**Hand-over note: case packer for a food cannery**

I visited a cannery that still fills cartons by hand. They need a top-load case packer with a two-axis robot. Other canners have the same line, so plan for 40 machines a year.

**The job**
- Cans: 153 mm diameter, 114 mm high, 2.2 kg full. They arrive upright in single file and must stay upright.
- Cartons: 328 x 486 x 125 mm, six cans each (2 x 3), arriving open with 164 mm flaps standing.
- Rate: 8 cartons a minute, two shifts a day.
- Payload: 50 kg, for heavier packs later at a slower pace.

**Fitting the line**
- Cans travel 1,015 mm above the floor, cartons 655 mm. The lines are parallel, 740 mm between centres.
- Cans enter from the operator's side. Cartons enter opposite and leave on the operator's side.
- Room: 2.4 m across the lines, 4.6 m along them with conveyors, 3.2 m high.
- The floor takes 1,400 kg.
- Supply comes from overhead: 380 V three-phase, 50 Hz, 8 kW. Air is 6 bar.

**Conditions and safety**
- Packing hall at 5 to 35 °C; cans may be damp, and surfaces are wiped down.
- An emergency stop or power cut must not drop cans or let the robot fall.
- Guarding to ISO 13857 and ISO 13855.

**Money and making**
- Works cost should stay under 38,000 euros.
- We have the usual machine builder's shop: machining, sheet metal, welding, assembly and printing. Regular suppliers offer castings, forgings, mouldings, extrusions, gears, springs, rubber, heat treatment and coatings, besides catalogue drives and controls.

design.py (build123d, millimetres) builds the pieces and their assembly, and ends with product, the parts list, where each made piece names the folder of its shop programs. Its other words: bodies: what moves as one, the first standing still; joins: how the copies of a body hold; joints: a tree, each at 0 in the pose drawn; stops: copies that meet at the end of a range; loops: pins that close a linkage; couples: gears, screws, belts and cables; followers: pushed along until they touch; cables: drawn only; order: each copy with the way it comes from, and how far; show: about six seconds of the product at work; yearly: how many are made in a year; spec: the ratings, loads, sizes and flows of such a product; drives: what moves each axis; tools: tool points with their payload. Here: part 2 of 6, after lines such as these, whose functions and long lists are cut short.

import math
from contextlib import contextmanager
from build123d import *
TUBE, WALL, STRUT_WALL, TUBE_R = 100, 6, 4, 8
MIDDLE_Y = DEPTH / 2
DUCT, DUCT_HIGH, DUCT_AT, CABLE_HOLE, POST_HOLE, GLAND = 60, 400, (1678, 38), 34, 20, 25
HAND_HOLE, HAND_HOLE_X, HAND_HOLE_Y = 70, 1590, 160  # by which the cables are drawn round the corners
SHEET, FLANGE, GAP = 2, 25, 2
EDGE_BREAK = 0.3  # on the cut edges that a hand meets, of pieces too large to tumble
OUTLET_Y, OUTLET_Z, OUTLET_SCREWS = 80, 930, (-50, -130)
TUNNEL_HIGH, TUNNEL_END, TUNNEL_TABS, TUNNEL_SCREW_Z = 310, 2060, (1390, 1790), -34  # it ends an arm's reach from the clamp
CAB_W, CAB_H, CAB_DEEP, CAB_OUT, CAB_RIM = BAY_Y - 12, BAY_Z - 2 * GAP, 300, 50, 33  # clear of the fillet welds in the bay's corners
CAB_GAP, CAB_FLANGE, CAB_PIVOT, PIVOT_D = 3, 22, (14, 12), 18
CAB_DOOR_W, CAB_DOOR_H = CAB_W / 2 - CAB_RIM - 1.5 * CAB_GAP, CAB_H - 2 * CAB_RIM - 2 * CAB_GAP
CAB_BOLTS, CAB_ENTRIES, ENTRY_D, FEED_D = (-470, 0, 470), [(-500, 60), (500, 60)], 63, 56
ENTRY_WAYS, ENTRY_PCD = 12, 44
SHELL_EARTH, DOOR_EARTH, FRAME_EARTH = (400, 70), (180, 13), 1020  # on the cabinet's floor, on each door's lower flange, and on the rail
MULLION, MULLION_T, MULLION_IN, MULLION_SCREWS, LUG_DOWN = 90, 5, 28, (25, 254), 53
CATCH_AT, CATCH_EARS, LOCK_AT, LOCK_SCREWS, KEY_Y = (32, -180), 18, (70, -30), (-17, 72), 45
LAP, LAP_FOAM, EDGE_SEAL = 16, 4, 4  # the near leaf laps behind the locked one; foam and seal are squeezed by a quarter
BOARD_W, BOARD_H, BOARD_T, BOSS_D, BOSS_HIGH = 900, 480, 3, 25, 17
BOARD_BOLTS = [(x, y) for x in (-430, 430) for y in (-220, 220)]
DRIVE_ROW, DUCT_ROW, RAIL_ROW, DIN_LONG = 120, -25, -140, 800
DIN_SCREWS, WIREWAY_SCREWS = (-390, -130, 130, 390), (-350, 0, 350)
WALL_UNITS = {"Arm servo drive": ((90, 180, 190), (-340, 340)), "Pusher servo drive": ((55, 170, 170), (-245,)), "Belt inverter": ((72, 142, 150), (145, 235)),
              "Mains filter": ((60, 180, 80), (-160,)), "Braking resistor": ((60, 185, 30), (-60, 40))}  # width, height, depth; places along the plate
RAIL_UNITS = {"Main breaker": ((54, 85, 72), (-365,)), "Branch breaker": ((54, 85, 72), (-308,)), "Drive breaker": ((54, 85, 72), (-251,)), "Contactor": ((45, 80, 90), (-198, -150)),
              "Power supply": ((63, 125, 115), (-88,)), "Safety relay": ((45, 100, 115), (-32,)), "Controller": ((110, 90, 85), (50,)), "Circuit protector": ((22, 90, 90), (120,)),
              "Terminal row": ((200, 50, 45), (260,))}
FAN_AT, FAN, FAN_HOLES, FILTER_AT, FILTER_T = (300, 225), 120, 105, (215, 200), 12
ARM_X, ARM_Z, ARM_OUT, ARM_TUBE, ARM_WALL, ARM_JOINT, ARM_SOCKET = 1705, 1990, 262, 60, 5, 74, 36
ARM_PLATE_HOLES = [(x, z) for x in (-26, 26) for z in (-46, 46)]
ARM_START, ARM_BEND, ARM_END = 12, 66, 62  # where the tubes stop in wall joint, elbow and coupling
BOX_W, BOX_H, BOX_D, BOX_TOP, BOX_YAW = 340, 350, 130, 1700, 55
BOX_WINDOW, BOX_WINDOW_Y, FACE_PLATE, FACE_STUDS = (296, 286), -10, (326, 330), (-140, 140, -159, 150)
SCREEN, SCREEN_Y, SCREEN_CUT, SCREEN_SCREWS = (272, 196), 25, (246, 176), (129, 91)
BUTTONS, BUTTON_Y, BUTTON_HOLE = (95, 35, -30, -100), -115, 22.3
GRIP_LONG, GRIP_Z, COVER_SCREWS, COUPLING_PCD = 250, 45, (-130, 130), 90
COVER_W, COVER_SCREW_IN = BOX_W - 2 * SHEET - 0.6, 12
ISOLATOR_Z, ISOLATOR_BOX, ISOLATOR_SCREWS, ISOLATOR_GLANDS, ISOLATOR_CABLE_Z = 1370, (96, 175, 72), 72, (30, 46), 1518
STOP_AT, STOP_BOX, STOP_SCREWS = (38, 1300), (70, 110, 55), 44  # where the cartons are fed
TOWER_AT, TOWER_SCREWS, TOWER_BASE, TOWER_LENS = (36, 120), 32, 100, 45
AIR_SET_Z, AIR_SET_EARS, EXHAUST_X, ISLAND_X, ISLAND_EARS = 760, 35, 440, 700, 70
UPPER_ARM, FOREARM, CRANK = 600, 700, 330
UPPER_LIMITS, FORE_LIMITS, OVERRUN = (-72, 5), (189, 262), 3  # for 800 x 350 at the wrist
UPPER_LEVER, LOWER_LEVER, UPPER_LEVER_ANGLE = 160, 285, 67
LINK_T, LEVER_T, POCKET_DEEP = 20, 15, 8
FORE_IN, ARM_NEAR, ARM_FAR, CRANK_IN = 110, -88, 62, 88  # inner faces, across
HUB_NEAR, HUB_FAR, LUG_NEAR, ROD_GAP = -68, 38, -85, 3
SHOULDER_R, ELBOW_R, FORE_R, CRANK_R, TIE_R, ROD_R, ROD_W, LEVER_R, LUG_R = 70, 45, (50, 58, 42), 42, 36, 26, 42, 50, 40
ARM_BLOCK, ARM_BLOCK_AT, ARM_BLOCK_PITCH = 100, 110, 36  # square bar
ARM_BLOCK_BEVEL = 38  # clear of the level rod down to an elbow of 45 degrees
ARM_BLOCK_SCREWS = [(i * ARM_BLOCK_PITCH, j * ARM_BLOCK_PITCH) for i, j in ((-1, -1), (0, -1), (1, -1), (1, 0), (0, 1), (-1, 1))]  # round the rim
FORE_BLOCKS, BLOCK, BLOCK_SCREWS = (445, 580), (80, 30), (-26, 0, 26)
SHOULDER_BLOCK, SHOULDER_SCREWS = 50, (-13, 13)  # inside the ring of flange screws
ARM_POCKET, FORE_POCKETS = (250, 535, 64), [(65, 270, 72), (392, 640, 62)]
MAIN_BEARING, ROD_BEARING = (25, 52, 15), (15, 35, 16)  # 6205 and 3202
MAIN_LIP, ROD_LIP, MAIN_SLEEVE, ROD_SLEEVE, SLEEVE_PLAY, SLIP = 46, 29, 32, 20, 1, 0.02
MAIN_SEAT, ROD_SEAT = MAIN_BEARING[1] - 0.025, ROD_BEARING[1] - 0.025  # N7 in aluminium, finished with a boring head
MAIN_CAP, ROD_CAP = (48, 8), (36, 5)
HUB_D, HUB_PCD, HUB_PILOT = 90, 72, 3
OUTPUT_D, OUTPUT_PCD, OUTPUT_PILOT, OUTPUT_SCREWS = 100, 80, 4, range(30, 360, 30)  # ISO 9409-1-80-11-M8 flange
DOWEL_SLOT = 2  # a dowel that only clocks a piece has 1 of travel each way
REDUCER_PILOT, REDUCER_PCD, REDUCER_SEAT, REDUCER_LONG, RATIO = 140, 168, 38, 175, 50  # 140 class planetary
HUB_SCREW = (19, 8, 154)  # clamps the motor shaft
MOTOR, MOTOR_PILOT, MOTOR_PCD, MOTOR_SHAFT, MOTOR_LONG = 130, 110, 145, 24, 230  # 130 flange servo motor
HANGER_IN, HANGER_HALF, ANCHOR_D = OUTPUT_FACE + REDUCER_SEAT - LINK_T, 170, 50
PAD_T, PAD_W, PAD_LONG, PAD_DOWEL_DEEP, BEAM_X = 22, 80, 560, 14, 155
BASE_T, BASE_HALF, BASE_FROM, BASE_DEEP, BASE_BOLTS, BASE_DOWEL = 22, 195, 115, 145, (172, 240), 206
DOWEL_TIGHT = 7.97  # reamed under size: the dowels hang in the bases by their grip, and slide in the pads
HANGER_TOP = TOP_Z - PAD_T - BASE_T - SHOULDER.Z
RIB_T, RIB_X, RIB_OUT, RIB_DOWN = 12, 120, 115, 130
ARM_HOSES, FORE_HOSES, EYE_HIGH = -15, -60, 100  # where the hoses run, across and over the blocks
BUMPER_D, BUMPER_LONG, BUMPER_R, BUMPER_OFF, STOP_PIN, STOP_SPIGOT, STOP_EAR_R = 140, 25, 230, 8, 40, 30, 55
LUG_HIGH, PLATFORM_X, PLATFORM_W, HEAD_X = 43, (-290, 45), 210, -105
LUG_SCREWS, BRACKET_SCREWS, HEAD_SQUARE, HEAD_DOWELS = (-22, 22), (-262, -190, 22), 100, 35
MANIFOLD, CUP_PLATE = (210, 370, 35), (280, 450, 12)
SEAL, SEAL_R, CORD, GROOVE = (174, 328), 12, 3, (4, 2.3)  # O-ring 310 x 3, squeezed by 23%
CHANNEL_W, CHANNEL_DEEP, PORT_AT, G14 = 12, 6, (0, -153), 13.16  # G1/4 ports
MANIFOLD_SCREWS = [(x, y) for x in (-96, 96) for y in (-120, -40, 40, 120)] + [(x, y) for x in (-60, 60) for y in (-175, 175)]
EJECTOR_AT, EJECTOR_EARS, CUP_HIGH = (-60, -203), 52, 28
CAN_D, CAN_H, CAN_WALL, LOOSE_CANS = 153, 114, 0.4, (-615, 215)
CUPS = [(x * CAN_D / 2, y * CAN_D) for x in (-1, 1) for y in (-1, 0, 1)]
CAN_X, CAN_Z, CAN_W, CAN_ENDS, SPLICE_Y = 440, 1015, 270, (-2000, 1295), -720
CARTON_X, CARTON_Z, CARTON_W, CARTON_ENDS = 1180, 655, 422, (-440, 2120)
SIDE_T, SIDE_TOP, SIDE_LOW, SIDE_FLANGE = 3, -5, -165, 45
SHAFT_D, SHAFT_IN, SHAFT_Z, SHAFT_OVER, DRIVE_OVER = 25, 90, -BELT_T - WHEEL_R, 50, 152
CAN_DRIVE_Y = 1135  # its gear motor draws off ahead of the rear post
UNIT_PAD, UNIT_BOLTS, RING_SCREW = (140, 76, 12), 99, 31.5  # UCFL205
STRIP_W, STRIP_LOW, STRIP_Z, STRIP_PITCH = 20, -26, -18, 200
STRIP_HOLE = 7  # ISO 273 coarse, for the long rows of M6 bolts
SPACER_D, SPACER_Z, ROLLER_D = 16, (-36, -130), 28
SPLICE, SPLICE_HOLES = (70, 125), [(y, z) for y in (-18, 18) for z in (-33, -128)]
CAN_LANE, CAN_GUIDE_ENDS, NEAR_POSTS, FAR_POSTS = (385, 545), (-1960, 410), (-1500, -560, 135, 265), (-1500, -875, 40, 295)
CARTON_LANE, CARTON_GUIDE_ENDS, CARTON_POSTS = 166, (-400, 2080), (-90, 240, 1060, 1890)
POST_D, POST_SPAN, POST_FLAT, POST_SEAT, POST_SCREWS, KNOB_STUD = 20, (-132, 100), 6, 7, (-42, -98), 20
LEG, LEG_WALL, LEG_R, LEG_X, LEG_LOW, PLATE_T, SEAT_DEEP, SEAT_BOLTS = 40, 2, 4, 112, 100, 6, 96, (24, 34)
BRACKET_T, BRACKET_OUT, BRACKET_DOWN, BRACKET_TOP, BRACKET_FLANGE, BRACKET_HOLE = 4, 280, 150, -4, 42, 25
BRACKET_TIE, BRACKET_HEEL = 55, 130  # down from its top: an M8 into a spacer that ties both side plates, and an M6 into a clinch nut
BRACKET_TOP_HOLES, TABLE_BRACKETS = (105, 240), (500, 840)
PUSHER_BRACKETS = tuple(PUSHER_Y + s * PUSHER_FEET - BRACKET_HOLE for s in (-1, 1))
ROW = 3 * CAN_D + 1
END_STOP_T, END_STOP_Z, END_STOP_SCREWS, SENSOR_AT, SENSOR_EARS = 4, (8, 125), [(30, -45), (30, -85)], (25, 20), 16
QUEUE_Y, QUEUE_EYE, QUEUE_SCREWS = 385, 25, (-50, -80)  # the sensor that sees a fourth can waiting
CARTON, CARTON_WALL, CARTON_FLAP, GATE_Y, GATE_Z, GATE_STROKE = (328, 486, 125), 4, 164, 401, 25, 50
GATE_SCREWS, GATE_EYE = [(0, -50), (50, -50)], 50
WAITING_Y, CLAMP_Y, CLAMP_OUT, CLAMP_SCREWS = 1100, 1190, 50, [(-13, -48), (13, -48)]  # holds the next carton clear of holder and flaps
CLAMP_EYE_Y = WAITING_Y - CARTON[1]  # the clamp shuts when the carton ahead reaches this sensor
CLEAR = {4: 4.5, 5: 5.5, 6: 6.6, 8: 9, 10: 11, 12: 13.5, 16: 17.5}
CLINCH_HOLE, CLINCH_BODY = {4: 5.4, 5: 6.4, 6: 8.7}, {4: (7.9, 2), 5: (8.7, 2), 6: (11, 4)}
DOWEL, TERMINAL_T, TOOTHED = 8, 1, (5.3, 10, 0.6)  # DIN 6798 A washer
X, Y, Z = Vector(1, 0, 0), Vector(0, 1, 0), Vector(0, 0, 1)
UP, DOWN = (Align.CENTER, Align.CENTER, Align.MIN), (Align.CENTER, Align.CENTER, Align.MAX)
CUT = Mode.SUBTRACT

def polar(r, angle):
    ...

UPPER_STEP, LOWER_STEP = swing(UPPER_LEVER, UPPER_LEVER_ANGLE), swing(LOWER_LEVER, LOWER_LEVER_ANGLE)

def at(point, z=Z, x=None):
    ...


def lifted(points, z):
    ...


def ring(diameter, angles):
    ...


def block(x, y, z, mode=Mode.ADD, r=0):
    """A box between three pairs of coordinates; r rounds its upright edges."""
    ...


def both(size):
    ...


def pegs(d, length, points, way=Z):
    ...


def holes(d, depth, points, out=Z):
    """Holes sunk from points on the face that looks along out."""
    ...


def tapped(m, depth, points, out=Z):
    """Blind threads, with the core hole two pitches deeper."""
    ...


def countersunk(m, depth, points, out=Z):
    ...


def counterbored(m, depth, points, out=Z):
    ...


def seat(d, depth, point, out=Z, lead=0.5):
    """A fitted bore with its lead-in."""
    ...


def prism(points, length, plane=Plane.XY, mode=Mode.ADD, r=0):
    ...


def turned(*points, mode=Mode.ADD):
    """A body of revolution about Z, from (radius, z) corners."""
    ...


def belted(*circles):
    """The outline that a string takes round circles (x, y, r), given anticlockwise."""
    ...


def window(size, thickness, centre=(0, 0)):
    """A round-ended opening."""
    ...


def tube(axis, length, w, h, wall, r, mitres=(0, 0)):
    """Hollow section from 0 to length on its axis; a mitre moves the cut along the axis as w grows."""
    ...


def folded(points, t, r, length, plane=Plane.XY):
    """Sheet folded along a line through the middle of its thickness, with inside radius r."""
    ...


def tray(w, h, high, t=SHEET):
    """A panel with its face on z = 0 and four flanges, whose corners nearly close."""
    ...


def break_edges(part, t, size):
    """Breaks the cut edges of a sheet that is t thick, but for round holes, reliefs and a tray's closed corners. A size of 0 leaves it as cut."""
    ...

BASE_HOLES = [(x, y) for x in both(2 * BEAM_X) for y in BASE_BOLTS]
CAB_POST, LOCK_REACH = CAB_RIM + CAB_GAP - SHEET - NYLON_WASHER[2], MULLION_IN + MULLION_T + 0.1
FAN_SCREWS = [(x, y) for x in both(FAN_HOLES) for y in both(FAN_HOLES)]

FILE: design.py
CATCH_HOLES = [(s * CATCH_AT[0], CATCH_AT[1] + y) for s in (-1, 1) for y in both(2 * CATCH_EARS)]
MULLION_HOLES = [(x, y) for x in both(2 * MULLION_SCREWS[0]) for y in both(2 * MULLION_SCREWS[1])]


def make_mullion_lug():
    top = CAB_H / 2 - SHEET
    with BuildPart() as part:
        block(both(MULLION), (top - LUG_DOWN, top), (0, MULLION_T), r=1)
        holes(5, MULLION_T, [(x, y, MULLION_T) for x, y in MULLION_HOLES if y > 0])
    return part.part


def make_cabinet_mullion():
    with BuildPart() as part:
        block(both(MULLION), both(CAB_DOOR_H + SHEET), (0, MULLION_T), r=1)
        holes(4, MULLION_T, lifted(CATCH_HOLES, MULLION_T))
        holes(CLEAR[5], MULLION_T, lifted(MULLION_HOLES, MULLION_T))
    return part.part


def make_cabinet_catch():
    with BuildPart() as part:
        block(both(16), both(48), (0, 4), r=2)
        block(both(16), both(26), (4, MULLION_IN - SHEET))
        holes(CLEAR[4], 4, [(0, y, 4) for y in both(2 * CATCH_EARS)])
    return part.part


def cabinet_door(hand):
    tray(CAB_DOOR_W, CAB_DOOR_H, CAB_FLANGE)
    for s in (-1, 1):
        holes(6.3, SHEET, [(hand * (CAB_PIVOT[0] - CAB_DOOR_W / 2), s * CAB_DOOR_H / 2, CAB_PIVOT[1])], Y * s)
    holes(5, SHEET, [(-hand * DOOR_EARTH[0], -CAB_DOOR_H / 2, DOOR_EARTH[1])], -Y)


LAP_Z, LAP_LONG = CAB_FLANGE + LAP_FOAM - 1, CAB_DOOR_H - 2 * SHEET - 0.6


def make_cabinet_door():
    x, z = (CAB_DOOR_W - SHEET) / 2, LAP_Z + SHEET / 2
    with BuildPart() as part:
        cabinet_door(1)
        folded([(x, CAB_FLANGE - SHEET), (x, z), (CAB_DOOR_W / 2 + LAP, z)], SHEET, SHEET, LAP_LONG, Plane.XZ.offset(-LAP_LONG / 2))
    return part.part


def make_lap_seal():
    with BuildPart() as part:
        block((SHEET, LAP - SHEET), both(LAP_LONG), (-LAP_FOAM, 0))
    return part.part


def make_cabinet_lock_door():
    x = LOCK_AT[0] - (CAB_DOOR_W + CAB_GAP) / 2
    with BuildPart() as part:
        cabinet_door(-1)
        holes(16.5, SHEET, [(x, LOCK_AT[1], SHEET)])
        holes(CLEAR[4], SHEET, [(x, LOCK_AT[1] + y, SHEET) for y in LOCK_SCREWS])
    return part.part


def make_lock_plate():
    with BuildPart() as part:
        block(both(28), (LOCK_SCREWS[0] - 8, LOCK_SCREWS[1] + 13), (-9, 0), r=5)
        pegs(18, 4, [(0, KEY_Y, -9)], -Z)  # key cylinder
        block(both(2), (KEY_Y - 5, KEY_Y + 5), (-13, -5), CUT)
        holes(12.1, 9, [(0, 0, 0)])
        holes(4, 7.5, [(0, y, 0) for y in LOCK_SCREWS])
    return part.part


def make_lock_handle():
    with BuildPart() as part:
        pegs(20, 28, [(0, 0, -37.1)])
        block((0, 120), both(18), (-37.1, -25), r=4)
        pegs(12, LOCK_REACH + 9.1, [(0, 0, -9.1)])
        block(both(8), both(8), (LOCK_REACH, LOCK_REACH + 2.8))
        holes(5, 12, [(0, 0, LOCK_REACH + 2.8)])
    return part.part


def make_lock_cam():
    with BuildPart() as part:
        block(both(18), (-45, 10), (0, 3), r=5)
        block(both(8), both(8), (0, 3), CUT)
    return part.part


def make_pivot_post():
    with BuildPart() as part:
        Cylinder(PIVOT_D / 2, CAB_POST, align=UP)
        holes(8, CAB_POST, [(0, 0, CAB_POST)])
    return part.part


def make_pivot_screw():
    """Its plain point is the door's pivot."""
    with BuildPart() as part:
        turned((0, -42), (2.5, -42), (3, -41.5), (3, -34), (4, -33), (4, 0), (0, 0))
        hexagon(10, (0, 5))
    return part.part


def make_plate_boss():
    with BuildPart() as part:
        Cylinder(BOSS_D / 2, BOSS_HIGH, align=UP)
        holes(8, BOSS_HIGH, [(0, 0, BOSS_HIGH)])
    return part.part


def unit_ears(name):
    (_, high, _), places = WALL_UNITS[name]
    return [(x, DRIVE_ROW + y) for x in places for y in both(high + 16)]


BOARD_NUTS = [p for name in WALL_UNITS for p in unit_ears(name)] + [(x, RAIL_ROW) for x in DIN_SCREWS] + [(x, DUCT_ROW) for x in WIREWAY_SCREWS]


def make_mounting_plate():
    with BuildPart() as part:
        block(both(BOARD_W), both(BOARD_H), (0, BOARD_T), r=5)
        holes(CLEAR[8], BOARD_T, lifted(BOARD_BOLTS, BOARD_T))
        holes(CLINCH_HOLE[5], BOARD_T, lifted(BOARD_NUTS, BOARD_T))
    return part.part


def make_wall_unit(name, fins=True):
    """An electrical unit that is screwed to the mounting plate by two ears, and stands out along -z."""
    (w, h, d), _ = WALL_UNITS[name]
    with BuildPart() as part:
        block(both(w), both(h + 30), (-3, 0), r=3)
        block(both(w), both(h), (-d, -3), r=2)
        holes(CLEAR[5], 3, [(0, y, 0) for y in both(h + 16)])
        if fins:
            for x in range(-int(w // 20), int(w // 20) + 1):
                block((8 * x - 2, 8 * x + 2), both(h), (-50, -8), CUT)
            block(both(w - 20), (h / 2 - 40, h / 2 - 15), (-d, 2 - d), CUT)  # display
            block(both(w - 16), (5 - h / 2, 30 - h / 2), (-d - 10, -d))  # plug-in terminals
    return part.part


def make_rail_unit(name):
    """An electrical unit that snaps onto the 35 mm mounting rail, IEC 60715."""
    (w, h, d), _ = RAIL_UNITS[name]
    with BuildPart() as part:
        block(both(w), both(h), (-d + 14, -4))
        block(both(w), both(0.55 * h), (-d, 14 - d))
        block(both(w), both(35.1), (-7.5, -6.4), CUT)
        block(both(w), both(34), (-7.5, -4), CUT)
    return part.part


def make_mounting_rail():
    half = [(13.5, 0), (13.5, -6.5), (17.5, -6.5), (17.5, -7.5), (12.5, -7.5), (12.5, -1)]
    with BuildPart() as part:
        prism(half + [(-y, z) for y, z in half[::-1]], DIN_LONG, Plane.YZ.offset(-DIN_LONG / 2))
        holes(CLEAR[5], 1, [(x, 0, 0) for x in DIN_SCREWS])
    return part.part


def make_wireway():
    with BuildPart() as part:
        block(both(DIN_LONG), both(44), (-60, 0))
        block(both(DIN_LONG), both(40), (-60, -2), CUT)
        with Locations((0, 0, -38)):
            with GridLocations(40, 0, 19, 1):
                Box(16, 44, 44, mode=CUT)
        holes(CLEAR[5], 2, [(x, 0, 0) for x in WIREWAY_SCREWS])
    return part.part


def make_filter_fan():
    with BuildPart() as part:
        block(both(FAN), both(FAN), (0, 25), r=6)
        holes(FAN - 8, 23, [(0, 0, 25)])
        pegs(44, 22, [(0, 0, 2)])
        with GridLocations(9, 0, 9, 1):
            Box(6, 78, 2, align=UP, mode=CUT)  # finger guard
        holes(CLEAR[4], 25, lifted(FAN_SCREWS, 25))
    return part.part


def make_outlet_filter():
    with BuildPart() as part:
        block(both(FAN), both(FAN), (0, FILTER_T), r=6)
        with GridLocations(0, 9, 1, 9):
            Box(78, 6, FILTER_T, align=UP, mode=CUT)  # louvres; the mat behind them is left off
        holes(CLEAR[4], FILTER_T, lifted(FAN_SCREWS, FILTER_T))
    return part.part


def grommet(d, wall, bore):
    r = d / 2
    turned((bore / 2, -2), (r, -2), (r + 0.8, -1), (r + 0.8, 0), (r, 0), (r, wall), (r + 3, wall), (r + 3, wall + 2), (bore / 2, wall + 2))


def make_grommet(d, wall):
    with BuildPart() as part:
        grommet(d, wall, d - 5)
    return part.part


def make_hand_hole_cover():
    with BuildPart() as part:
        grommet(HAND_HOLE, WALL, HAND_HOLE - 5)
        pegs(HAND_HOLE, 2, [(0, 0, WALL)])
    return part.part


def entry_way(k):
    """Way 0 is in the middle, for a motor's power cable."""
    return polar(ENTRY_PCD / 2 if k else 0, 360 * k / ENTRY_WAYS)


def make_entry_plate():
    with BuildPart() as part:
        grommet(ENTRY_D, SHEET, 13)
        holes(9, SHEET + 4, [(*entry_way(k + 1), SHEET + 2) for k in range(ENTRY_WAYS)])
    return part.part


def make_toothed_washer():
    bore, outside, t = TOOTHED
    with BuildPart() as part:
        turned((bore / 2, 0), (outside / 2, 0), (outside / 2, t), (bore / 2, t))
        with PolarLocations(outside / 2, 11):
            Box(2, 0.5, 2 * t, mode=CUT)
    return part.part


def make_earth_lug():
    with BuildPart() as part:
        extrude(belted((0, 0, 4.75), (14, 0, 2)), amount=TERMINAL_T)
        pegs(6.6, 14, [(11, 0, 3.5)], X)
        holes(5.3, TERMINAL_T, [(0, 0, TERMINAL_T)])
    return part.part


# ---------------------------------------------------------------- operator box, isolator, stop button, signal tower and air set

COUPLING_HOLES, COUPLING_SCREWS = [ring(COUPLING_PCD, range(45 + turn, 360 + turn, 90)) for turn in (0, BOX_YAW)]
FACE_STUD_AT = [(x, y) for x in FACE_STUDS[:2] for y in FACE_STUDS[2:]]
SCREEN_HOLES = [(sx * SCREEN_SCREWS[0], sy * SCREEN_SCREWS[1]) for sx in (-1, 1) for sy in (-1, 1)]
ARM_TUBES = ARM_OUT - ARM_START - ARM_BEND, ARM_Z - BOX_TOP - ARM_BEND - ARM_END


def arm_socket(mouth, way):
    """The seat of an arm tube, with the hole of its screw on the +x side."""
    with Locations(at(mouth, way, X)):
        Box(ARM_TUBE + 0.2, ARM_TUBE + 0.2, ARM_SOCKET, align=DOWN, mode=CUT)
    holes(CLEAR[5], ARM_JOINT / 2, [Vector(mouth) - way * (ARM_SOCKET / 2) + X * (ARM_JOINT / 2)], X)


def make_arm_wall_joint():
    with BuildPart() as part:
        block(both(ARM_JOINT + 4), both(108), (0, 10), r=5)
        block(both(ARM_JOINT), both(ARM_JOINT), (10, ARM_START + ARM_SOCKET), r=6)
        arm_socket((0, 0, ARM_START + ARM_SOCKET), Z)
        holes(40, ARM_START, [(0, 0, ARM_START)])
        holes(CLEAR[6], 10, lifted(ARM_PLATE_HOLES, 10))
    return part.part


def make_arm_elbow():
    """Its sockets look along +y and -z."""
    reach, half = ARM_BEND + ARM_SOCKET, ARM_JOINT / 2
    with BuildPart() as part:
        for r, mode in ((half, Mode.ADD), (half - 12, CUT)):
            with BuildSketch(Plane.YZ) as side:
                Polygon((reach, r), (-r, r), (-r, -reach), (r, -reach), (r, -r), (reach, -r), align=None)
                corners = side.vertices().sort_by(Axis((0, 0, 0), (1, -1, 0)))
                fillet(corners[0], 2 * r)
            extrude(amount=r, both=True, mode=mode)
            if mode != CUT:
                fillet([e for e in part.edges() if abs(abs(e.center().X) - r) < 0.01 and e.center().Y < reach - 1 and e.center().Z > 1 - reach], 6)
        arm_socket((0, reach, 0), Y)
        arm_socket((0, 0, -reach), -Z)
    return part.part


def make_arm_coupling():
    with BuildPart() as part:
        turned((0, 0), (53, 0), (53, 6), (38, 6), (36, 30), (0, 30))
        pegs(79, 3, [(0, 0, z) for z in (13, 22)])  # ribs
        block(both(ARM_JOINT), both(ARM_JOINT), (30, ARM_END + ARM_SOCKET), r=6)
        arm_socket((0, 0, ARM_END + ARM_SOCKET), Z)
        holes(40, ARM_END, [(0, 0, ARM_END)])
        holes(CLEAR[5], 6, lifted(COUPLING_SCREWS, 6))
    return part.part


def arm_tube(length):
    with BuildPart() as part:
        tube("Z", length, ARM_TUBE, ARM_TUBE, ARM_WALL, 2 * ARM_WALL)
        holes(5, ARM_WALL, [(ARM_TUBE / 2, 0, z) for z in (ARM_SOCKET / 2, length - ARM_SOCKET / 2)], X)
    return part.part


def make_arm_boom():
    return arm_tube(ARM_TUBES[0])


def make_arm_drop():
    return arm_tube(ARM_TUBES[1])


def make_operator_box(edge=EDGE_BREAK):
    with BuildPart() as part:
        tray(BOX_W, BOX_H, BOX_D)
        block(both(BOX_WINDOW[0]), [BOX_WINDOW_Y + y for y in both(BOX_WINDOW[1])], (0, SHEET), CUT, r=3)
        holes(5, SHEET, lifted(FACE_STUD_AT, SHEET))
        holes(40, SHEET, [(0, BOX_H / 2, BOX_D / 2)], Y)
        holes(CLINCH_HOLE[5], SHEET, [(x, BOX_H / 2, BOX_D / 2 + z) for x, z in COUPLING_HOLES], Y)
        for s in (-1, 1):
            holes(CLEAR[6], SHEET, [(s * BOX_W / 2, y, GRIP_Z) for y in both(GRIP_LONG)], X * s)
            holes(CLEAR[4], SHEET, [(s * BOX_W / 2, y, BOX_D - COVER_SCREW_IN) for y in COVER_SCREWS], X * s)
        break_edges(part, SHEET, edge)
    return part.part


def make_operator_cover():
    with BuildPart() as part:
        tray(COVER_W, BOX_H - 2 * SHEET - 1, 18)
        for s in (-1, 1):
            holes(CLINCH_HOLE[4], SHEET, [(s * COVER_W / 2, y, COVER_SCREW_IN) for y in COVER_SCREWS], X * s)
    return part.part


def make_face_plate():
    with BuildPart() as part:
        block(both(FACE_PLATE[0]), [y - 3 for y in both(FACE_PLATE[1])], (0, SHEET), r=3)
        block(both(SCREEN_CUT[0]), [SCREEN_Y + y for y in both(SCREEN_CUT[1])], (0, SHEET), CUT, r=1)
        holes(CLEAR[4], SHEET, [(x, SCREEN_Y + y, SHEET) for x, y in SCREEN_HOLES])
        holes(BUTTON_HOLE, SHEET, [(x, BUTTON_Y, SHEET) for x in BUTTONS])  # 22 mm controls, IEC 60947-5-1
        holes(CLEAR[5], SHEET, lifted(FACE_STUD_AT, SHEET))
    return part.part


def make_touch_panel():
    with BuildPart() as part:
        block(both(SCREEN[0]), both(SCREEN[1]), (-8, 0), r=6)
        block(both(SCREEN_CUT[0] - 2), both(SCREEN_CUT[1] - 2), (0, 34), r=2)
        block(both(236), (-72, 82), (-8, -6), CUT)
        holes(4, 7, lifted(SCREEN_HOLES, 0))
    return part.part


def make_touch_glass():
    with BuildPart() as part:
        block(both(236), (-72, 82), (-7.5, -6))
    return part.part


def make_button_barrel():
    with BuildPart() as part:
        turned((0, 18), (10.2, 18), (11, 16), (11, 15), (10.5, 15), (10.5, 12), (11, 12), (11, 0), (14.7, 0), (14.7, -9), (12.7, -11), (11.4, -11), (11.4, -4), (0, -4))
    return part.part


def make_button_cap():
    with BuildPart() as part:
        turned((0, -4), (11.2, -4), (11.2, -13), (10, -14), (0, -14))
    return part.part


def make_mushroom():
    with BuildPart() as part:
        turned((0, -4), (10, -4), (10, -18), (20, -19), (20, -25), (15, -30), (0, -32))
    return part.part


def make_button_nut():
    with BuildPart() as part:
        turned((11, SHEET), (14, SHEET), (14, SHEET + 5), (11, SHEET + 5))
    return part.part


def make_contact_block():
    with BuildPart() as part:
        block(both(30), both(40), (12, 52), r=2)
        holes(21, 3, [(0, 0, 12)], -Z)
        holes(22.1, 3, [(0, 0, 15)], -Z)
    return part.part


def make_box_grip():
    with BuildPart() as part:
        block(both(16), both(GRIP_LONG + 20), (0, 50), r=6)
        block(both(16), both(GRIP_LONG - 24), (0, 36), CUT)
        holes(6, 14, [(0, y, 0) for y in both(GRIP_LONG)], -Z)
    return part.part


def switch_box(size, screws):
    w, h, d = size
    block(both(w), both(h), (0, d), r=6)
    holes(CLEAR[5], d, [(0, y, d) for y in both(2 * screws)])
    holes(11, d - 6, [(0, y, d) for y in both(2 * screws)])


def make_isolator_box():
    w, h, d = ISOLATOR_BOX
    with BuildPart() as part:
        switch_box(ISOLATOR_BOX, ISOLATOR_SCREWS)
        with BuildSketch(Plane.XY.offset(d - 22)) as seam:  # where the lid parts
            RectangleRounded(w, h, 6)
            RectangleRounded(w - 2, h - 2, 5, mode=CUT)
        extrude(seam.sketch, amount=1, mode=CUT)
        pegs(24, 14, [(x, h / 2, ISOLATOR_GLANDS[1]) for x in both(ISOLATOR_GLANDS[0])], Y)
    return part.part


def make_isolator_plate():
    with BuildPart() as part:
        turned((0, 0), (42, 0), (42, 3), (32, 8), (0, 8))
    return part.part


def make_isolator_knob():
    with BuildPart() as part:
        turned((0, 8), (30, 8), (30, 16), (27, 18), (0, 18))
        block(both(12), both(60), (18, 36), r=5)
        holes(8, 12, [(6, y, 27) for y in both(32)], X)  # for padlocks
    return part.part


def make_stop_box():
    with BuildPart() as part:
        switch_box(STOP_BOX, STOP_SCREWS)
        holes(POST_HOLE + 8, 3, [(0, 0, 0)], -Z)  # its cable comes through the post
    return part.part


def make_stop_disc():
    with BuildPart() as part:
        turned((0, 0), (30, 0), (30, 3), (18, 8), (0, 8))
    return part.part


def make_stop_head():
    with BuildPart() as part:
        turned((0, 8), (11, 8), (11, 16), (20, 17), (20, 25), (15, 30), (0, 32))
    return part.part


def make_tower_base():
    with BuildPart() as part:
        block(both(36), both(2 * TOWER_SCREWS + 14), (0, 5), r=8)
        turned((0, 5), (11, 5), (11, 42), (26, 48), (26, TOWER_BASE), (0, TOWER_BASE))
        holes(12.5, 40, [(0, 0, 0)], -Z)
        holes(POST_HOLE + 8, 3, [(0, 0, 0)], -Z)
        holes(CLEAR[5], 5, [(0, y, 5) for y in both(2 * TOWER_SCREWS)])
    return part.part


def make_tower_lens():
    with BuildPart() as part:
        Cylinder(24, 3 * TOWER_LENS, align=UP)
        pegs(52, TOWER_LENS - 2, [(0, 0, k * TOWER_LENS + 1) for k in range(3)])
    return part.part


def make_air_set():
    with BuildPart() as part:
        block(both(2 * AIR_SET_EARS + 14), both(30), (0, 4), r=4)
        block(both(53), both(50), (4, 64), r=4)
        pegs(50, 90, [(0, -25, 36)], -Y)  # filter bowl
        pegs(42, 50, [(0, 25, 36)], Y)  # regulator knob
        pegs(42, 20, [(0, 0, 64)])  # gauge
        holes(CLEAR[5], 4, [(x, 0, 4) for x in both(2 * AIR_SET_EARS)])
    return part.part


def make_exhaust_valve():
    with BuildPart() as part:
        block(both(2 * AIR_SET_EARS + 14), both(30), (0, 4), r=4)
        block(both(53), both(60), (4, 50), r=4)
        for x in both(26):
            block((x - 11, x + 11), (30, 62), (14, 44))  # the coil of each channel
        pegs(24, 45, [(0, -30, 27)], -Y)  # silencer
        holes(CLEAR[5], 4, [(x, 0, 4) for x in both(2 * AIR_SET_EARS)])
    return part.part


def make_valve_island():
    with BuildPart() as part:
        block(both(2 * ISLAND_EARS + 20), both(50), (0, 6), r=4)
        block(both(110), both(76), (6, 30))
        with Locations((0, 0, 30)):
            with GridLocations(26, 0, 4, 1):
                Box(22, 76, 32, align=UP)
        holes(CLEAR[5], 6, [(x, 0, 6) for x in both(2 * ISLAND_EARS)])
    return part.part


# ---------------------------------------------------------------- robot: links lie along x, and their outer face is on top

OUTPUT_HOLES, OUTPUT_DOWEL = ring(OUTPUT_PCD, OUTPUT_SCREWS), polar(OUTPUT_PCD / 2, 0)
REDUCER_HOLES, MOTOR_HOLES = ring(REDUCER_PCD, range(0, 360, 30)), ring(MOTOR_PCD, range(45, 360, 90))
HUB_HOLES, HEAD_HOLES = ring(HUB_PCD, range(45, 360, 90)), ring(HEAD_SQUARE * math.sqrt(2), range(0, 360, 90))


def bumper_angles(limits, tip_r, length):
    """Where the bumpers stand for a link that tapers from the shoulder to tip_r."""
    lead = math.degrees(math.asin((SHOULDER_R + BUMPER_D / 2) / BUMPER_R) - math.asin((SHOULDER_R - tip_r) / length)) + OVERRUN
    return limits[0] - lead, limits[1] + lead


ARM_BUMPERS = ring(2 * BUMPER_R, bumper_angles(UPPER_LIMITS, ELBOW_R, UPPER_ARM))
CRANK_BUMPERS = ring(2 * BUMPER_R, [180 - a for a in bumper_angles(FORE_LIMITS, CRANK_R, CRANK)])


def hanger(bumpers):
    ears = [(x, y, STOP_EAR_R) for x, y in sorted(bumpers, key=lambda p: p[1])]
    extrude(belted(*ears, (HANGER_HALF - 3, HANGER_TOP - 3, 3), (3 - HANGER_HALF, HANGER_TOP - 3, 3)), amount=LINK_T)
    seat(REDUCER_PILOT, LINK_T, (0, 0, LINK_T), lead=1)
    holes(6, LINK_T, lifted(REDUCER_HOLES, LINK_T))
    holes(STOP_SPIGOT + 0.5, LINK_T, lifted(bumpers, LINK_T))


def make_arm_hanger():
    with BuildPart() as part:
        hanger(ARM_BUMPERS)
        seat(MAIN_BEARING[0], LINK_T, (UPPER_STEP.X, UPPER_STEP.Z, LINK_T))
    return part.part


def make_crank_hanger():
    with BuildPart() as part:
        hanger(CRANK_BUMPERS)
    return part.part


def make_hanger_base():
    with BuildPart() as part:
        block(both(2 * BASE_HALF), (BASE_FROM, BASE_FROM + BASE_DEEP), (0, BASE_T), r=8)
        holes(CLEAR[16], BASE_T, lifted(BASE_HOLES, BASE_T))
        holes(DOWEL_TIGHT, BASE_T, [(x, BASE_DOWEL, BASE_T) for x in both(2 * BEAM_X)])
    return part.part


def make_hanger_rib():
    with BuildPart() as part:
        prism([(12, 0), (RIB_OUT, 0), (RIB_OUT, -20), (20, -RIB_DOWN), (0, -RIB_DOWN), (0, -12)], RIB_T)
    return part.part


def main_seat(x, y=0):
    seat(MAIN_SEAT, MAIN_BEARING[2], (x, y, LINK_T))
    holes(MAIN_LIP, LINK_T, [(x, y, LINK_T)])


def output_seat():
    """The spigot centres the link; the dowel only clocks it, in a radial slot."""
    seat(OUTPUT_D, OUTPUT_PILOT, (0, 0, LINK_T))
    counterbored(8, LINK_T, lifted(OUTPUT_HOLES, 0), -Z)
    window((DOWEL + DOWEL_SLOT, DOWEL), LINK_T, OUTPUT_DOWEL)


def pocket(start, end, width):
    block((start, end), both(width), (LINK_T - POCKET_DEEP, LINK_T), CUT, r=12)


def block_holes(blocks):
    return [(s + x, 0) for s in blocks for x in BLOCK_SCREWS]


def arm_block_holes(side):
    return [(ARM_BLOCK_AT + x, side * y) for x, y in ARM_BLOCK_SCREWS]


def upper_arm_plate(side):
    extrude(belted((0, 0, SHOULDER_R), (UPPER_ARM, 0, ELBOW_R)), amount=LINK_T)
    main_seat(UPPER_ARM)
    pocket(*ARM_POCKET)
    countersunk(8, LINK_T, lifted(arm_block_holes(side), LINK_T))


def make_upper_arm_drive_plate():
    with BuildPart() as part:
        upper_arm_plate(-1)
        output_seat()
        countersunk(8, LINK_T - OUTPUT_PILOT, [(x, 0, LINK_T - OUTPUT_PILOT) for x in SHOULDER_SCREWS])
    return part.part


def make_upper_arm_side_plate():
    """The blocks carry it; it runs clear of the crank, so that neither reducer bears on the other."""
    with BuildPart() as part:
        upper_arm_plate(1)
        countersunk(8, LINK_T, [(x, 0, LINK_T) for x in SHOULDER_SCREWS])
    return part.part

def cross_block(length, guide=None, width=BLOCK[0], screws=BLOCK_SCREWS):
    with BuildPart() as part:
        block(both(width), both(BLOCK[1]), (0, length))
        tapped(8, 22, [(x, 0, length) for x in screws])
        tapped(8, 22, [(x, 0, 0) for x in screws], -Z)
        if guide:
            holes(6, BLOCK[1], [(0, BLOCK[1] / 2, guide)], Y)
    return part.part


def make_shoulder_block():
    return cross_block(ARM_FAR - ARM_NEAR, None, SHOULDER_BLOCK, SHOULDER_SCREWS)


def make_upper_arm_block():
    """Nearly as deep as the plates, and screwed round its rim: it keeps the arm from twisting."""
    length = ARM_FAR - ARM_NEAR
    with BuildPart() as part:
        block(both(ARM_BLOCK), both(ARM_BLOCK), (0, length))
        chamfer(part.edges().filter_by(Axis.Z).sort_by(Axis((0, 0, 0), X + Y))[-1], ARM_BLOCK_BEVEL)
        tapped(8, 22, lifted(ARM_BLOCK_SCREWS, length))
        tapped(8, 22, lifted(ARM_BLOCK_SCREWS, 0), -Z)
        tapped(6, 15, [(0, -ARM_BLOCK / 2, ARM_HOSES - ARM_NEAR)], -Y)
    return part.part


def make_forearm_block():
    return cross_block(2 * FORE_IN, FORE_HOSES + FORE_IN)


def make_forearm_plate():
    elbow, tie, wrist = (0, 0, FORE_R[0]), (CRANK, 0, FORE_R[1]), (FOREARM, 0, FORE_R[2])
    with BuildPart() as part:
        extrude(belted(elbow, tie, wrist, tie), amount=LINK_T)
        for size in FORE_POCKETS:
            pocket(*size)
        for x in (0, CRANK, FOREARM):
            seat(MAIN_BEARING[0], LINK_T, (x, 0, LINK_T))
        countersunk(8, LINK_T - POCKET_DEEP, lifted(block_holes(FORE_BLOCKS), LINK_T - POCKET_DEEP))
    return part.part


def make_crank():
    with BuildPart() as part:
        extrude(belted((0, 0, SHOULDER_R), (CRANK, 0, CRANK_R)), amount=LINK_T)
        output_seat()
        holes(MAIN_CAP[0] + 4, OUTPUT_PILOT, [(CRANK, 0, LINK_T)])
        seat(MAIN_BEARING[0], LINK_T, (CRANK, 0, LINK_T - OUTPUT_PILOT))
        pocket(90, CRANK - 55, 56)
    return part.part


def make_tie_rod():
    with BuildPart() as part:
        extrude(belted((0, 0, TIE_R), (UPPER_ARM, 0, TIE_R)), amount=LINK_T)
        main_seat(0)
        main_seat(UPPER_ARM)
        pocket(60, UPPER_ARM - 60, 44)
    return part.part


def level_rod(length):
    with BuildPart() as part:
        with BuildSketch() as outline:
            with Locations((length / 2, 0)):
                Rectangle(length, ROD_W)
            with Locations((0, 0), (length, 0)):
                Circle(ROD_R)
            fillet([v for v in outline.vertices() if abs(abs(v.Y) - ROD_W / 2) < 0.01], 30)
        extrude(amount=LINK_T)
        for x in (0, length):
            seat(ROD_SEAT, ROD_BEARING[2], (x, 0, LINK_T))
            holes(ROD_LIP, LINK_T, [(x, 0, LINK_T)])
    return part.part


def make_upper_level_rod():
    return level_rod(UPPER_ARM)


def make_lower_level_rod():
    return level_rod(FOREARM)


def rocker_lever(length):
    """The hub's bearing centres it, on top."""
    with BuildPart() as part:
        extrude(belted((0, 0, LEVER_R), (length, 0, ROD_R - 4)), amount=LEVER_T)
        seat(MAIN_BEARING[1], HUB_PILOT, (0, 0, LEVER_T))
        holes(MAIN_LIP, LEVER_T, [(0, 0, LEVER_T)])
        seat(ROD_BEARING[0], LEVER_T, (length, 0, LEVER_T))
        countersunk(8, LEVER_T, lifted(HUB_HOLES, 0), -Z)
    return part.part


def make_upper_lever():
    return rocker_lever(UPPER_LEVER)


def make_lower_lever():
    return rocker_lever(LOWER_LEVER)


def make_rocker_hub():
    length = HUB_FAR - HUB_NEAR
    with BuildPart() as part:
        Cylinder(HUB_D / 2, length, align=UP)
        chamfer(part.edges().filter_by(GeomType.CIRCLE), 0.5)
        holes(MAIN_LIP, length, [(0, 0, length)])
        for z, out in ((length, Z), (0, -Z)):
            seat(MAIN_SEAT, MAIN_BEARING[2] - HUB_PILOT, (0, 0, z), out)
            tapped(8, 18, lifted(HUB_HOLES, z), out)
    return part.part


def make_main_pin():
    r, length = (MAIN_BEARING[0] - SLIP) / 2, 2 * (FORE_IN + LINK_T) - 1
    with BuildPart() as part:
        turned((0, 0), (r - 1, 0), (r, 1), (r, length - 1), (r - 1, length), (0, length))
        tapped(10, 20, [(0, 0, length)])
        tapped(10, 20, [(0, 0, 0)], -Z)
    return part.part


def stud(d, spigot, collar, journal, m):
    """The spigot lies below z = 0; collar: its (diameter, length) steps."""
    r, z, steps = (d - SLIP) / 2, 0, []
    for size, length in collar:
        steps += [(size / 2, z), (size / 2, z + length)]
        z += length
    with BuildPart() as part:
        turned((0, -spigot), (r - 0.5, -spigot), (r, 0.5 - spigot), (r, 0), *steps, (r, z), (r, z + journal - 0.5), (r - 0.5, z + journal), (0, z + journal))
        if spigot + z + journal < 50:
            holes(m, spigot + z + journal, [(0, 0, z + journal)])
        else:
            tapped(m, 18, [(0, 0, z + journal)])
            tapped(m, 18, [(0, 0, -spigot)], -Z)
    return part.part


MAIN_TAIL, ROD_TAIL = LINK_T - MAIN_BEARING[2] + 1, LINK_T - ROD_BEARING[2] + 1  # the sleeves between a bearing and its cap
CRANK_COLLAR = CRANK_IN - ARM_FAR - LINK_T


def make_crank_stud():
    return stud(MAIN_BEARING[0], LINK_T - OUTPUT_PILOT - 0.5, [(MAIN_SLEEVE, CRANK_COLLAR)], LINK_T + 0.5, 10)


def make_rod_stud():
    return stud(ROD_BEARING[0], LEVER_T - 0.5, [(ROD_SLEEVE, ROD_GAP)], LINK_T + 0.5, 6)


def make_rod_anchor():
    """It takes the head's whole levelling moment: a stout body on a spigot of the main pins' size, drawn tight by an M10."""
    spigot, r, big = LINK_T - 0.5, (ROD_BEARING[0] - SLIP) / 2, (MAIN_BEARING[0] - SLIP) / 2
    body = HANGER_IN + HUB_NEAR
    end = body + ROD_GAP + LINK_T + 0.5
    with BuildPart() as part:
        turned((0, -spigot), (big - 0.5, -spigot), (big, 0.5 - spigot), (big, 0), (ANCHOR_D / 2, 0), (ANCHOR_D / 2, 15), (15, body), (ROD_SLEEVE / 2, body),
               (ROD_SLEEVE / 2, body + ROD_GAP), (r, body + ROD_GAP), (r, end - 0.5), (r - 0.5, end), (0, end))
        tapped(6, 16, [(0, 0, end)])
        tapped(10, 20, [(0, 0, -spigot)], -Z)
    return part.part


def make_stop_pin():
    """Welded into its hanger, with a fillet round the shoulder and a plug weld behind."""
    r, end = STOP_PIN / 2, BUMPER_OFF + BUMPER_LONG
    with BuildPart() as part:
        turned((0, 5 - LINK_T), (STOP_SPIGOT / 2 - 1, 5 - LINK_T), (STOP_SPIGOT / 2, 6 - LINK_T), (STOP_SPIGOT / 2, 0), (r, 0), (r, end - 1), (r - 1, end), (0, end))
    return part.part


def cap(size, m):
    r, t = size[0] / 2, size[1]
    with BuildPart() as part:
        turned((0, 0), (r - 0.5, 0), (r, 0.5), (r, t - 1.5), (r - 1.5, t), (0, t))
        countersunk(m, t, [(0, 0, t)])
    return part.part


def make_main_cap():
    return cap(MAIN_CAP, 10)


def make_rod_cap():
    return cap(ROD_CAP, 6)


def make_sleeve(length, bore=MAIN_BEARING[0], outside=MAIN_SLEEVE):
    with BuildPart() as part:
        Cylinder(outside / 2, length, align=UP)
        holes(bore + SLEEVE_PLAY, length, [(0, 0, length)])
    return part.part


def make_rod_sleeve():
    return make_sleeve(ROD_TAIL, ROD_BEARING[0], ROD_SLEEVE)


# The near faces of the main bearings on each pin; sleeves fill the room between them
PIN_BEARINGS = {"elbow": [ARM_NEAR - LINK_T, HUB_NEAR - HUB_PILOT, HUB_FAR + HUB_PILOT - MAIN_BEARING[2], ARM_FAR + LINK_T - MAIN_BEARING[2]],
                "tie": [ARM_FAR + LINK_T - MAIN_BEARING[2]],
                "wrist": [LUG_NEAR - LINK_T, HUB_FAR + LINK_T - MAIN_BEARING[2]]}
PIN_SLEEVES = {pin: list(zip([-FORE_IN] + [v + MAIN_BEARING[2] for v in faces], faces + [FORE_IN])) for pin, faces in PIN_BEARINGS.items()}


def make_bearing_ring(size, outer):
    bore, outside, width = size
    part_at = bore + 0.32 * (outside - bore)
    with BuildPart() as part:
        Cylinder((outside if outer else part_at) / 2, width, align=UP)
        if outer:
            chamfer(part.edges().filter_by(GeomType.CIRCLE), 0.3)
        holes(part_at + 0.2 if outer else bore, width, [(0, 0, width)])
        with Locations((0, 0, width / 2)):  # the balls, which keep the rings together
            Cylinder(part_at / 2 + 2 + 0.1 * outer, 8 + 0.1 * outer, mode=CUT if outer else Mode.ADD)
        holes(bore, width, [(0, 0, width)])
    return part.part


def make_hose_guide():
    with BuildPart() as part:
        pegs(6, 12, [(0, 0, -12)])
        hexagon(10, (0, 8))
        pegs(8, EYE_HIGH - 22, [(0, 0, 8)])
        pegs(38, 10, [(-5, 0, EYE_HIGH)], X)
        holes(28, 10, [(5, 0, EYE_HIGH)], X)
    return part.part


def make_bumper():
    with BuildPart() as part:
        Cylinder(BUMPER_D / 2, BUMPER_LONG, align=UP)
        holes(STOP_PIN - 0.5, BUMPER_LONG, [(0, 0, BUMPER_LONG)])
    return part.part


def make_reducer_output():
    """The flange looks along -z, from z = 0."""
    with BuildPart() as part:
        turned((0, 6), (25, 6), (25, 0), (OUTPUT_D / 2 - 0.5, 0), (OUTPUT_D / 2, 0.5), (OUTPUT_D / 2, 24), (56, 24), (56, 100), (0, 100))
        holes(50, 9, [(0, 0, 0)], -Z)
        holes(8, 16, lifted(OUTPUT_HOLES, 0), -Z)
        holes(DOWEL, 10, lifted([OUTPUT_DOWEL], 0), -Z)
        holes(20.1, 20, [(0, 0, 100)])
    return part.part


def make_reducer_housing():
    r = REDUCER_PILOT / 2
    with BuildPart() as part:
        turned((OUTPUT_D / 2 + 0.05, 7), (r - 1, 7), (r, 8), (r, REDUCER_SEAT), (89.5, REDUCER_SEAT), (89.5, REDUCER_SEAT + 10), (r, REDUCER_SEAT + 10), (r, 110), (56, 118), (56, 135),
               (23.05, 135), (23.05, 100.05), (56.05, 100.05), (56.05, 23.95), (OUTPUT_D / 2 + 0.05, 23.95))
        block(both(MOTOR), both(MOTOR), (135, REDUCER_LONG), r=8)
        holes(60, REDUCER_LONG - 135, [(0, 0, REDUCER_LONG)])
        holes(MOTOR_PILOT, 6, [(0, 0, REDUCER_LONG)])
        holes(8, 20, lifted(MOTOR_HOLES, REDUCER_LONG))
        holes(CLEAR[6], 10, lifted(REDUCER_HOLES, REDUCER_SEAT + 10))
        holes(12, MOTOR / 2, [(HUB_SCREW[0], MOTOR / 2, HUB_SCREW[2])], Y)  # way for the key of the clamping hub
    return part.part


def make_reducer_input():
    with BuildPart() as part:
        turned((0, 80.5), (10, 80.5), (10, 100.5), (23, 100.5), (23, 135.2), (29, 135.2), (29, 166), (0, 166))
        holes(MOTOR_SHAFT, 44, [(0, 0, 166)])
        block((0, 29), both(1.5), (140, 166), CUT)  # slit of the clamping hub
        holes(11, 30, [HUB_SCREW], -Y)
        holes(CLEAR[6], HUB_SCREW[1], [HUB_SCREW], Y)
        holes(6, 30, [(HUB_SCREW[0], 0, HUB_SCREW[2])], Y)
    return part.part


def make_motor_stator():
    """The flange seats on z = 0, and the plugs stand toward +y."""
    with BuildPart() as part:
        pegs(MOTOR_PILOT, 5, [(0, 0, -5)])
        block(both(MOTOR), both(MOTOR), (0, 155), r=8)
        with Locations((0, 0, 12)):
            with GridLocations(MOTOR, MOTOR, 2, 2):
                Box(50, 50, 150, align=UP, mode=CUT)  # room for the flange screws
        pegs(30, 42, [(0, MOTOR / 2, 125)], Y)
        holes(CLEAR[8], 12, lifted(MOTOR_HOLES, 12))
        holes(MOTOR_SHAFT + 0.1, 160, [(0, 0, 155)])
        holes(71, 125, [(0, 0, 140)])
    return part.part


def make_motor_rotor():
    with BuildPart() as part:
        r = MOTOR_SHAFT / 2
        turned((0, -50), (r - 1, -50), (r, -49), (r, 15.1), (35, 15.1), (35, 139.9), (r, 139.9), (r, 195), (5, 195), (5, 215), (0, 215))
    return part.part


def make_motor_brake():
    with BuildPart() as part:
        block(both(MOTOR), both(MOTOR), (155, 197), r=8)
        with Locations((0, 0, 155)):
            with GridLocations(MOTOR, MOTOR, 2, 2):
                Box(50, 50, 50, align=UP, mode=CUT)
        holes(MOTOR_SHAFT + 0.1, 42, [(0, 0, 197)])
    return part.part


def make_motor_encoder():
    with BuildPart() as part:
        turned((0, 216), (5.1, 216), (5.1, 197), (52, 197), (50, MOTOR_LONG - 4), (46, MOTOR_LONG), (0, MOTOR_LONG))
        pegs(22, 50, [(0, 45, 213)], Y)
    return part.part


# ---------------------------------------------------------------- platform and head: the wrist is the origin

LUG_Y, BRACKET_Y = LUG_NEAR - LINK_T / 2, HUB_FAR + LINK_T / 2
PLATFORM_SCREWS = [(x, LUG_Y) for x in LUG_SCREWS] + [(x, BRACKET_Y) for x in BRACKET_SCREWS]


def make_wrist_lug():
    with BuildPart() as part:
        extrude(belted((0, 0, LUG_R), (2 - LUG_R, 2 - LUG_HIGH, 2), (LUG_R - 2, 2 - LUG_HIGH, 2)), amount=LINK_T)
        main_seat(0)
        tapped(8, 16, [(x, -LUG_HIGH, LINK_T / 2) for x in LUG_SCREWS], -Y)
    return part.part


def make_level_bracket():
    """Its top looks toward +Y, so its x runs against the frame's."""
    x, y, eye = -LOWER_STEP.X, LOWER_STEP.Z, ROD_R - 4
    with BuildPart() as part:
        extrude(belted((0, 0, LUG_R), (2 - LUG_R, 2 - LUG_HIGH, 2), (x + eye - 2, 2 - LUG_HIGH, 2), (x, y, eye)), amount=LINK_T)
        prism([(48, -18), (x - 14, -18), (x - 14, y - 24), (48, 18)], LINK_T, mode=CUT, r=10)
        main_seat(0)
        seat(ROD_BEARING[0], LINK_T, (x, y, LINK_T))
        tapped(8, 16, [(-s, -LUG_HIGH, LINK_T / 2) for s in BRACKET_SCREWS], -Y)
    return part.part


def make_platform():
    """One dowel places the head, and the other clocks it in a slot."""
    with BuildPart() as part:
        block(PLATFORM_X, both(PLATFORM_W), (0, LINK_T), r=8)
        counterbored(8, LINK_T, lifted(PLATFORM_SCREWS, 0), -Z)
        holes(CLEAR[10], LINK_T, [(HEAD_X + x, y, LINK_T) for x, y in HEAD_HOLES])
        holes(DOWEL, LINK_T, [(HEAD_X - HEAD_DOWELS, 0, LINK_T)])
        window((DOWEL + DOWEL_SLOT, DOWEL), LINK_T, (HEAD_X + HEAD_DOWELS, 0))
    return part.part


def channels():
    """One U-shaped air channel over all six cups."""
    with BuildSketch() as plan:
        with Locations((-CAN_D / 2, 0), (CAN_D / 2, 0)):
            SlotCenterToCenter(2 * CAN_D, CHANNEL_W, rotation=90)
        with Locations((0, -CAN_D)):
            SlotCenterToCenter(CAN_D, CHANNEL_W)
    return plan.sketch


def make_manifold():
    w, length, t = MANIFOLD
    with BuildPart() as part:
        block(both(w), both(length), (0, t), r=8)
        extrude(channels(), amount=CHANNEL_DEEP, mode=CUT)
        with BuildSketch() as groove:
            for more, mode in ((GROOVE[0], Mode.ADD), (-GROOVE[0], CUT)):
                RectangleRounded(SEAL[0] + more, SEAL[1] + more, SEAL_R + more / 2, mode=mode)
        extrude(groove.sketch, amount=GROOVE[1], mode=CUT)
        tapped(10, 18, lifted(HEAD_HOLES, t))
        holes(DOWEL, 12, [(x, 0, t) for x in both(2 * HEAD_DOWELS)])
        counterbored(6, t, lifted(MANIFOLD_SCREWS, t))
        holes(G14, 12, lifted([PORT_AT], t))
        holes(11.8, t - CHANNEL_DEEP, lifted([PORT_AT], t))
    return part.part


def make_head_seal():
    """The O-ring as it lies in the groove, before it is squeezed."""
    with BuildPart() as part:
        with BuildSketch(Plane.XY.offset(GROOVE[1] / 2), mode=Mode.PRIVATE) as plan:
            RectangleRounded(*SEAL, SEAL_R)
        path = plan.sketch.wire()
        with BuildSketch(Plane(path @ 0, z_dir=path % 0)) as cord:
            Circle(CORD / 2)
        sweep(cord.sketch, path)
    return part.part


def make_cup_plate():
    w, length, t = CUP_PLATE
    with BuildPart() as part:
        block(both(w), both(length), (0, t), r=6)
        holes(G14, t, lifted(CUPS, t))
        holes(6, t, lifted(MANIFOLD_SCREWS, t))
        holes(5, t, [(EJECTOR_AT[0] + x, EJECTOR_AT[1], t) for x in both(2 * EJECTOR_EARS)])
    return part.part


def make_cup_fitting():
    # The float of its flow valve, which shuts when the cup finds no can, is left out
    with BuildPart() as part:
        hexagon(17, (-6, 0))
        pegs(G14, 9.5, [(0, 0, 0)])
        pegs(12, 9, [(0, 0, -15)])
        holes(6, 25, [(0, 0, 9.5)])
    return part.part


def make_suction_cup():
    with BuildPart() as part:
        turned((6, -6), (12, -6), (12, -9), (36, -12), (36, -15), (26, -20), (40, 1 - CUP_HIGH), (40, -CUP_HIGH), (37, -CUP_HIGH), (22, -20), (33, -13.5), (10, -12), (10, -15), (6, -15))
    return part.part


def make_push_in_elbow():
    with BuildPart() as part:
        pegs(G14, 8, [(0, 0, -8)])
        hexagon(17, (0, 6))
        pegs(15, 20, [(0, 0, 6)])
        pegs(14, 24, [(0, 0, 18)], X)
        holes(6, 26, [(0, 0, -8)], -Z)
        holes(6, 24, [(24, 0, 18)], X)
        holes(8, 14, [(24, 0, 18)], X)
    return part.part


def make_ejector():
    with BuildPart() as part:
        block(both(2 * EJECTOR_EARS + 14), both(30), (0, 4), r=3)
        block((-42, -5), both(30), (4, 42), r=2)
        block((-5, 42), both(30), (4, 22), r=2)
        holes(CLEAR[5], 4, [(x, 0, 4) for x in both(2 * EJECTOR_EARS)])
    return part.part


def make_ejector_port():
    with BuildPart() as part:
        turned((0, 0), (9, 0), (9, 14), (7, 14), (7, 20), (4, 20), (4, 6), (0, 6))
    return part.part


def make_can():
    """Drawn empty; a full one weighs 2.2 kg"""
    r, t = CAN_D / 2 - 1.5, CAN_WALL
    with BuildPart() as part:
        turned((0, 2), (r - 1.5, 2), (r - 1.5, 0), (r + 1.2, 0), (r + 1.2, 3), (r, 3), (r, CAN_H - 3), (r - t, CAN_H - 3), (r - t, 2 + t), (0, 2 + t))
    return part.part


def make_can_lid():
    r, t = CAN_D / 2 - 1.5, CAN_WALL
    with BuildPart() as part:
        turned((0, CAN_H - t), (r - 1, CAN_H - t), (r - 1, CAN_H - 3), (r + 1.2, CAN_H - 3), (r + 1.2, CAN_H + 2), (r - 1.5, CAN_H + 2), (r - 1.5, CAN_H), (0, CAN_H))
    return part.part


# ---------------------------------------------------------------- conveyors: the belt's top is z = 0

def strip_screws(first, count, _):
    return [first + k * STRIP_PITCH for k in range(count)]


CAN_SHAFTS, CARTON_SHAFTS = (CAN_ENDS[0] + SHAFT_IN, CAN_DRIVE_Y), (CARTON_ENDS[0] + SHAFT_IN, CARTON_ENDS[1] - SHAFT_IN)
END_STOP_Y = MIDDLE_Y + ROW / 2 + 1
BRACKET_BOLTS = {-1: [y + BRACKET_HOLE for y in PUSHER_BRACKETS], 1: [y - BRACKET_HOLE for y in TABLE_BRACKETS]}  # -1 on the left
BRACKET_TIES = {s: [(y, BRACKET_TOP - BRACKET_TIE) for y in bolts] for s, bolts in BRACKET_BOLTS.items()}


def post_nuts(posts):
    return [(y, z) for y in posts for z in POST_SCREWS]


def can_nuts(posts, brackets):
    return (post_nuts(posts) + [(SPLICE_Y + y, z) for y, z in SPLICE_HOLES] + [(y, BRACKET_TOP - BRACKET_HEEL) for y in brackets]
            + [(END_STOP_Y + y, z) for y, z in END_STOP_SCREWS])


# The clinch nuts in the webs of the side plates, as (y, z); the key's sign is that of the hand
SPARE_POST = post_nuts(FAR_POSTS[1:2])  # a second place for a guide post on the left, closed by two bolts
TUNNEL_NUTS = [(y, TUNNEL_SCREW_Z) for y in TUNNEL_TABS]
CAN_NUTS = {1: can_nuts(NEAR_POSTS, BRACKET_BOLTS[-1]) + SPARE_POST,
            -1: can_nuts(FAR_POSTS, BRACKET_BOLTS[1]) + [(QUEUE_Y, z) for z in QUEUE_SCREWS] + [(OUTLET_Y, z) for z in OUTLET_SCREWS]}
CARTON_NUTS = {1: post_nuts(CARTON_POSTS) + TUNNEL_NUTS + [(GATE_Y + y, z) for y, z in GATE_SCREWS] + [(CLAMP_Y + y, z) for y, z in CLAMP_SCREWS] + [(CLAMP_EYE_Y, z) for z in QUEUE_SCREWS],
               -1: post_nuts(CARTON_POSTS) + TUNNEL_NUTS}
INFEED_ENDS, STATION_ENDS = (CAN_ENDS[0], SPLICE_Y - 0.5), (SPLICE_Y + 0.5, CAN_ENDS[1])


def between(ends, points, x=0):
    return [(x, y, z) for y, z in points if ends[0] < y < ends[1]]


def flange_nuts(hand, ends, stands, z):
    return between(ends, [(y + dy, z) for y in stands for dy in both(2 * SEAT_BOLTS[1])], hand * SEAT_BOLTS[0])


def side_plate(hand, ends, edge, strip, spacers, nuts, stands, shafts, plain_holes=()):
    """The outer face is x = 0, and y is the frame's; hand: 1 on the left, where the flange turns toward +x."""
    mid, low = hand * SIDE_T / 2, SIDE_LOW + SIDE_T / 2
    with BuildPart() as part:
        folded([(mid, SIDE_TOP), (mid, low), (hand * SIDE_FLANGE, low)], SIDE_T, SIDE_T + 1, ends[1] - ends[0], Plane.XZ.offset(-ends[1]))
        for d, points in ((STRIP_HOLE, [(y, STRIP_Z) for y in strip_screws(*strip)]), (CLEAR[8], [(y, z) for y in spacers for z in SPACER_Z] + list(plain_holes)),
                          (40, [(y, SHAFT_Z) for y in shafts]), (CLEAR[12], [(y + dy, SHAFT_Z) for y in shafts for dy in both(UNIT_BOLTS)]), (CLINCH_HOLE[6], nuts[hand])):
            holes(d, SIDE_T, between(ends, points), X * -hand)
        holes(CLINCH_HOLE[6], SIDE_T, flange_nuts(hand, ends, stands, SIDE_LOW), -Z)
        break_edges(part, SIDE_T, edge)
    return part.part
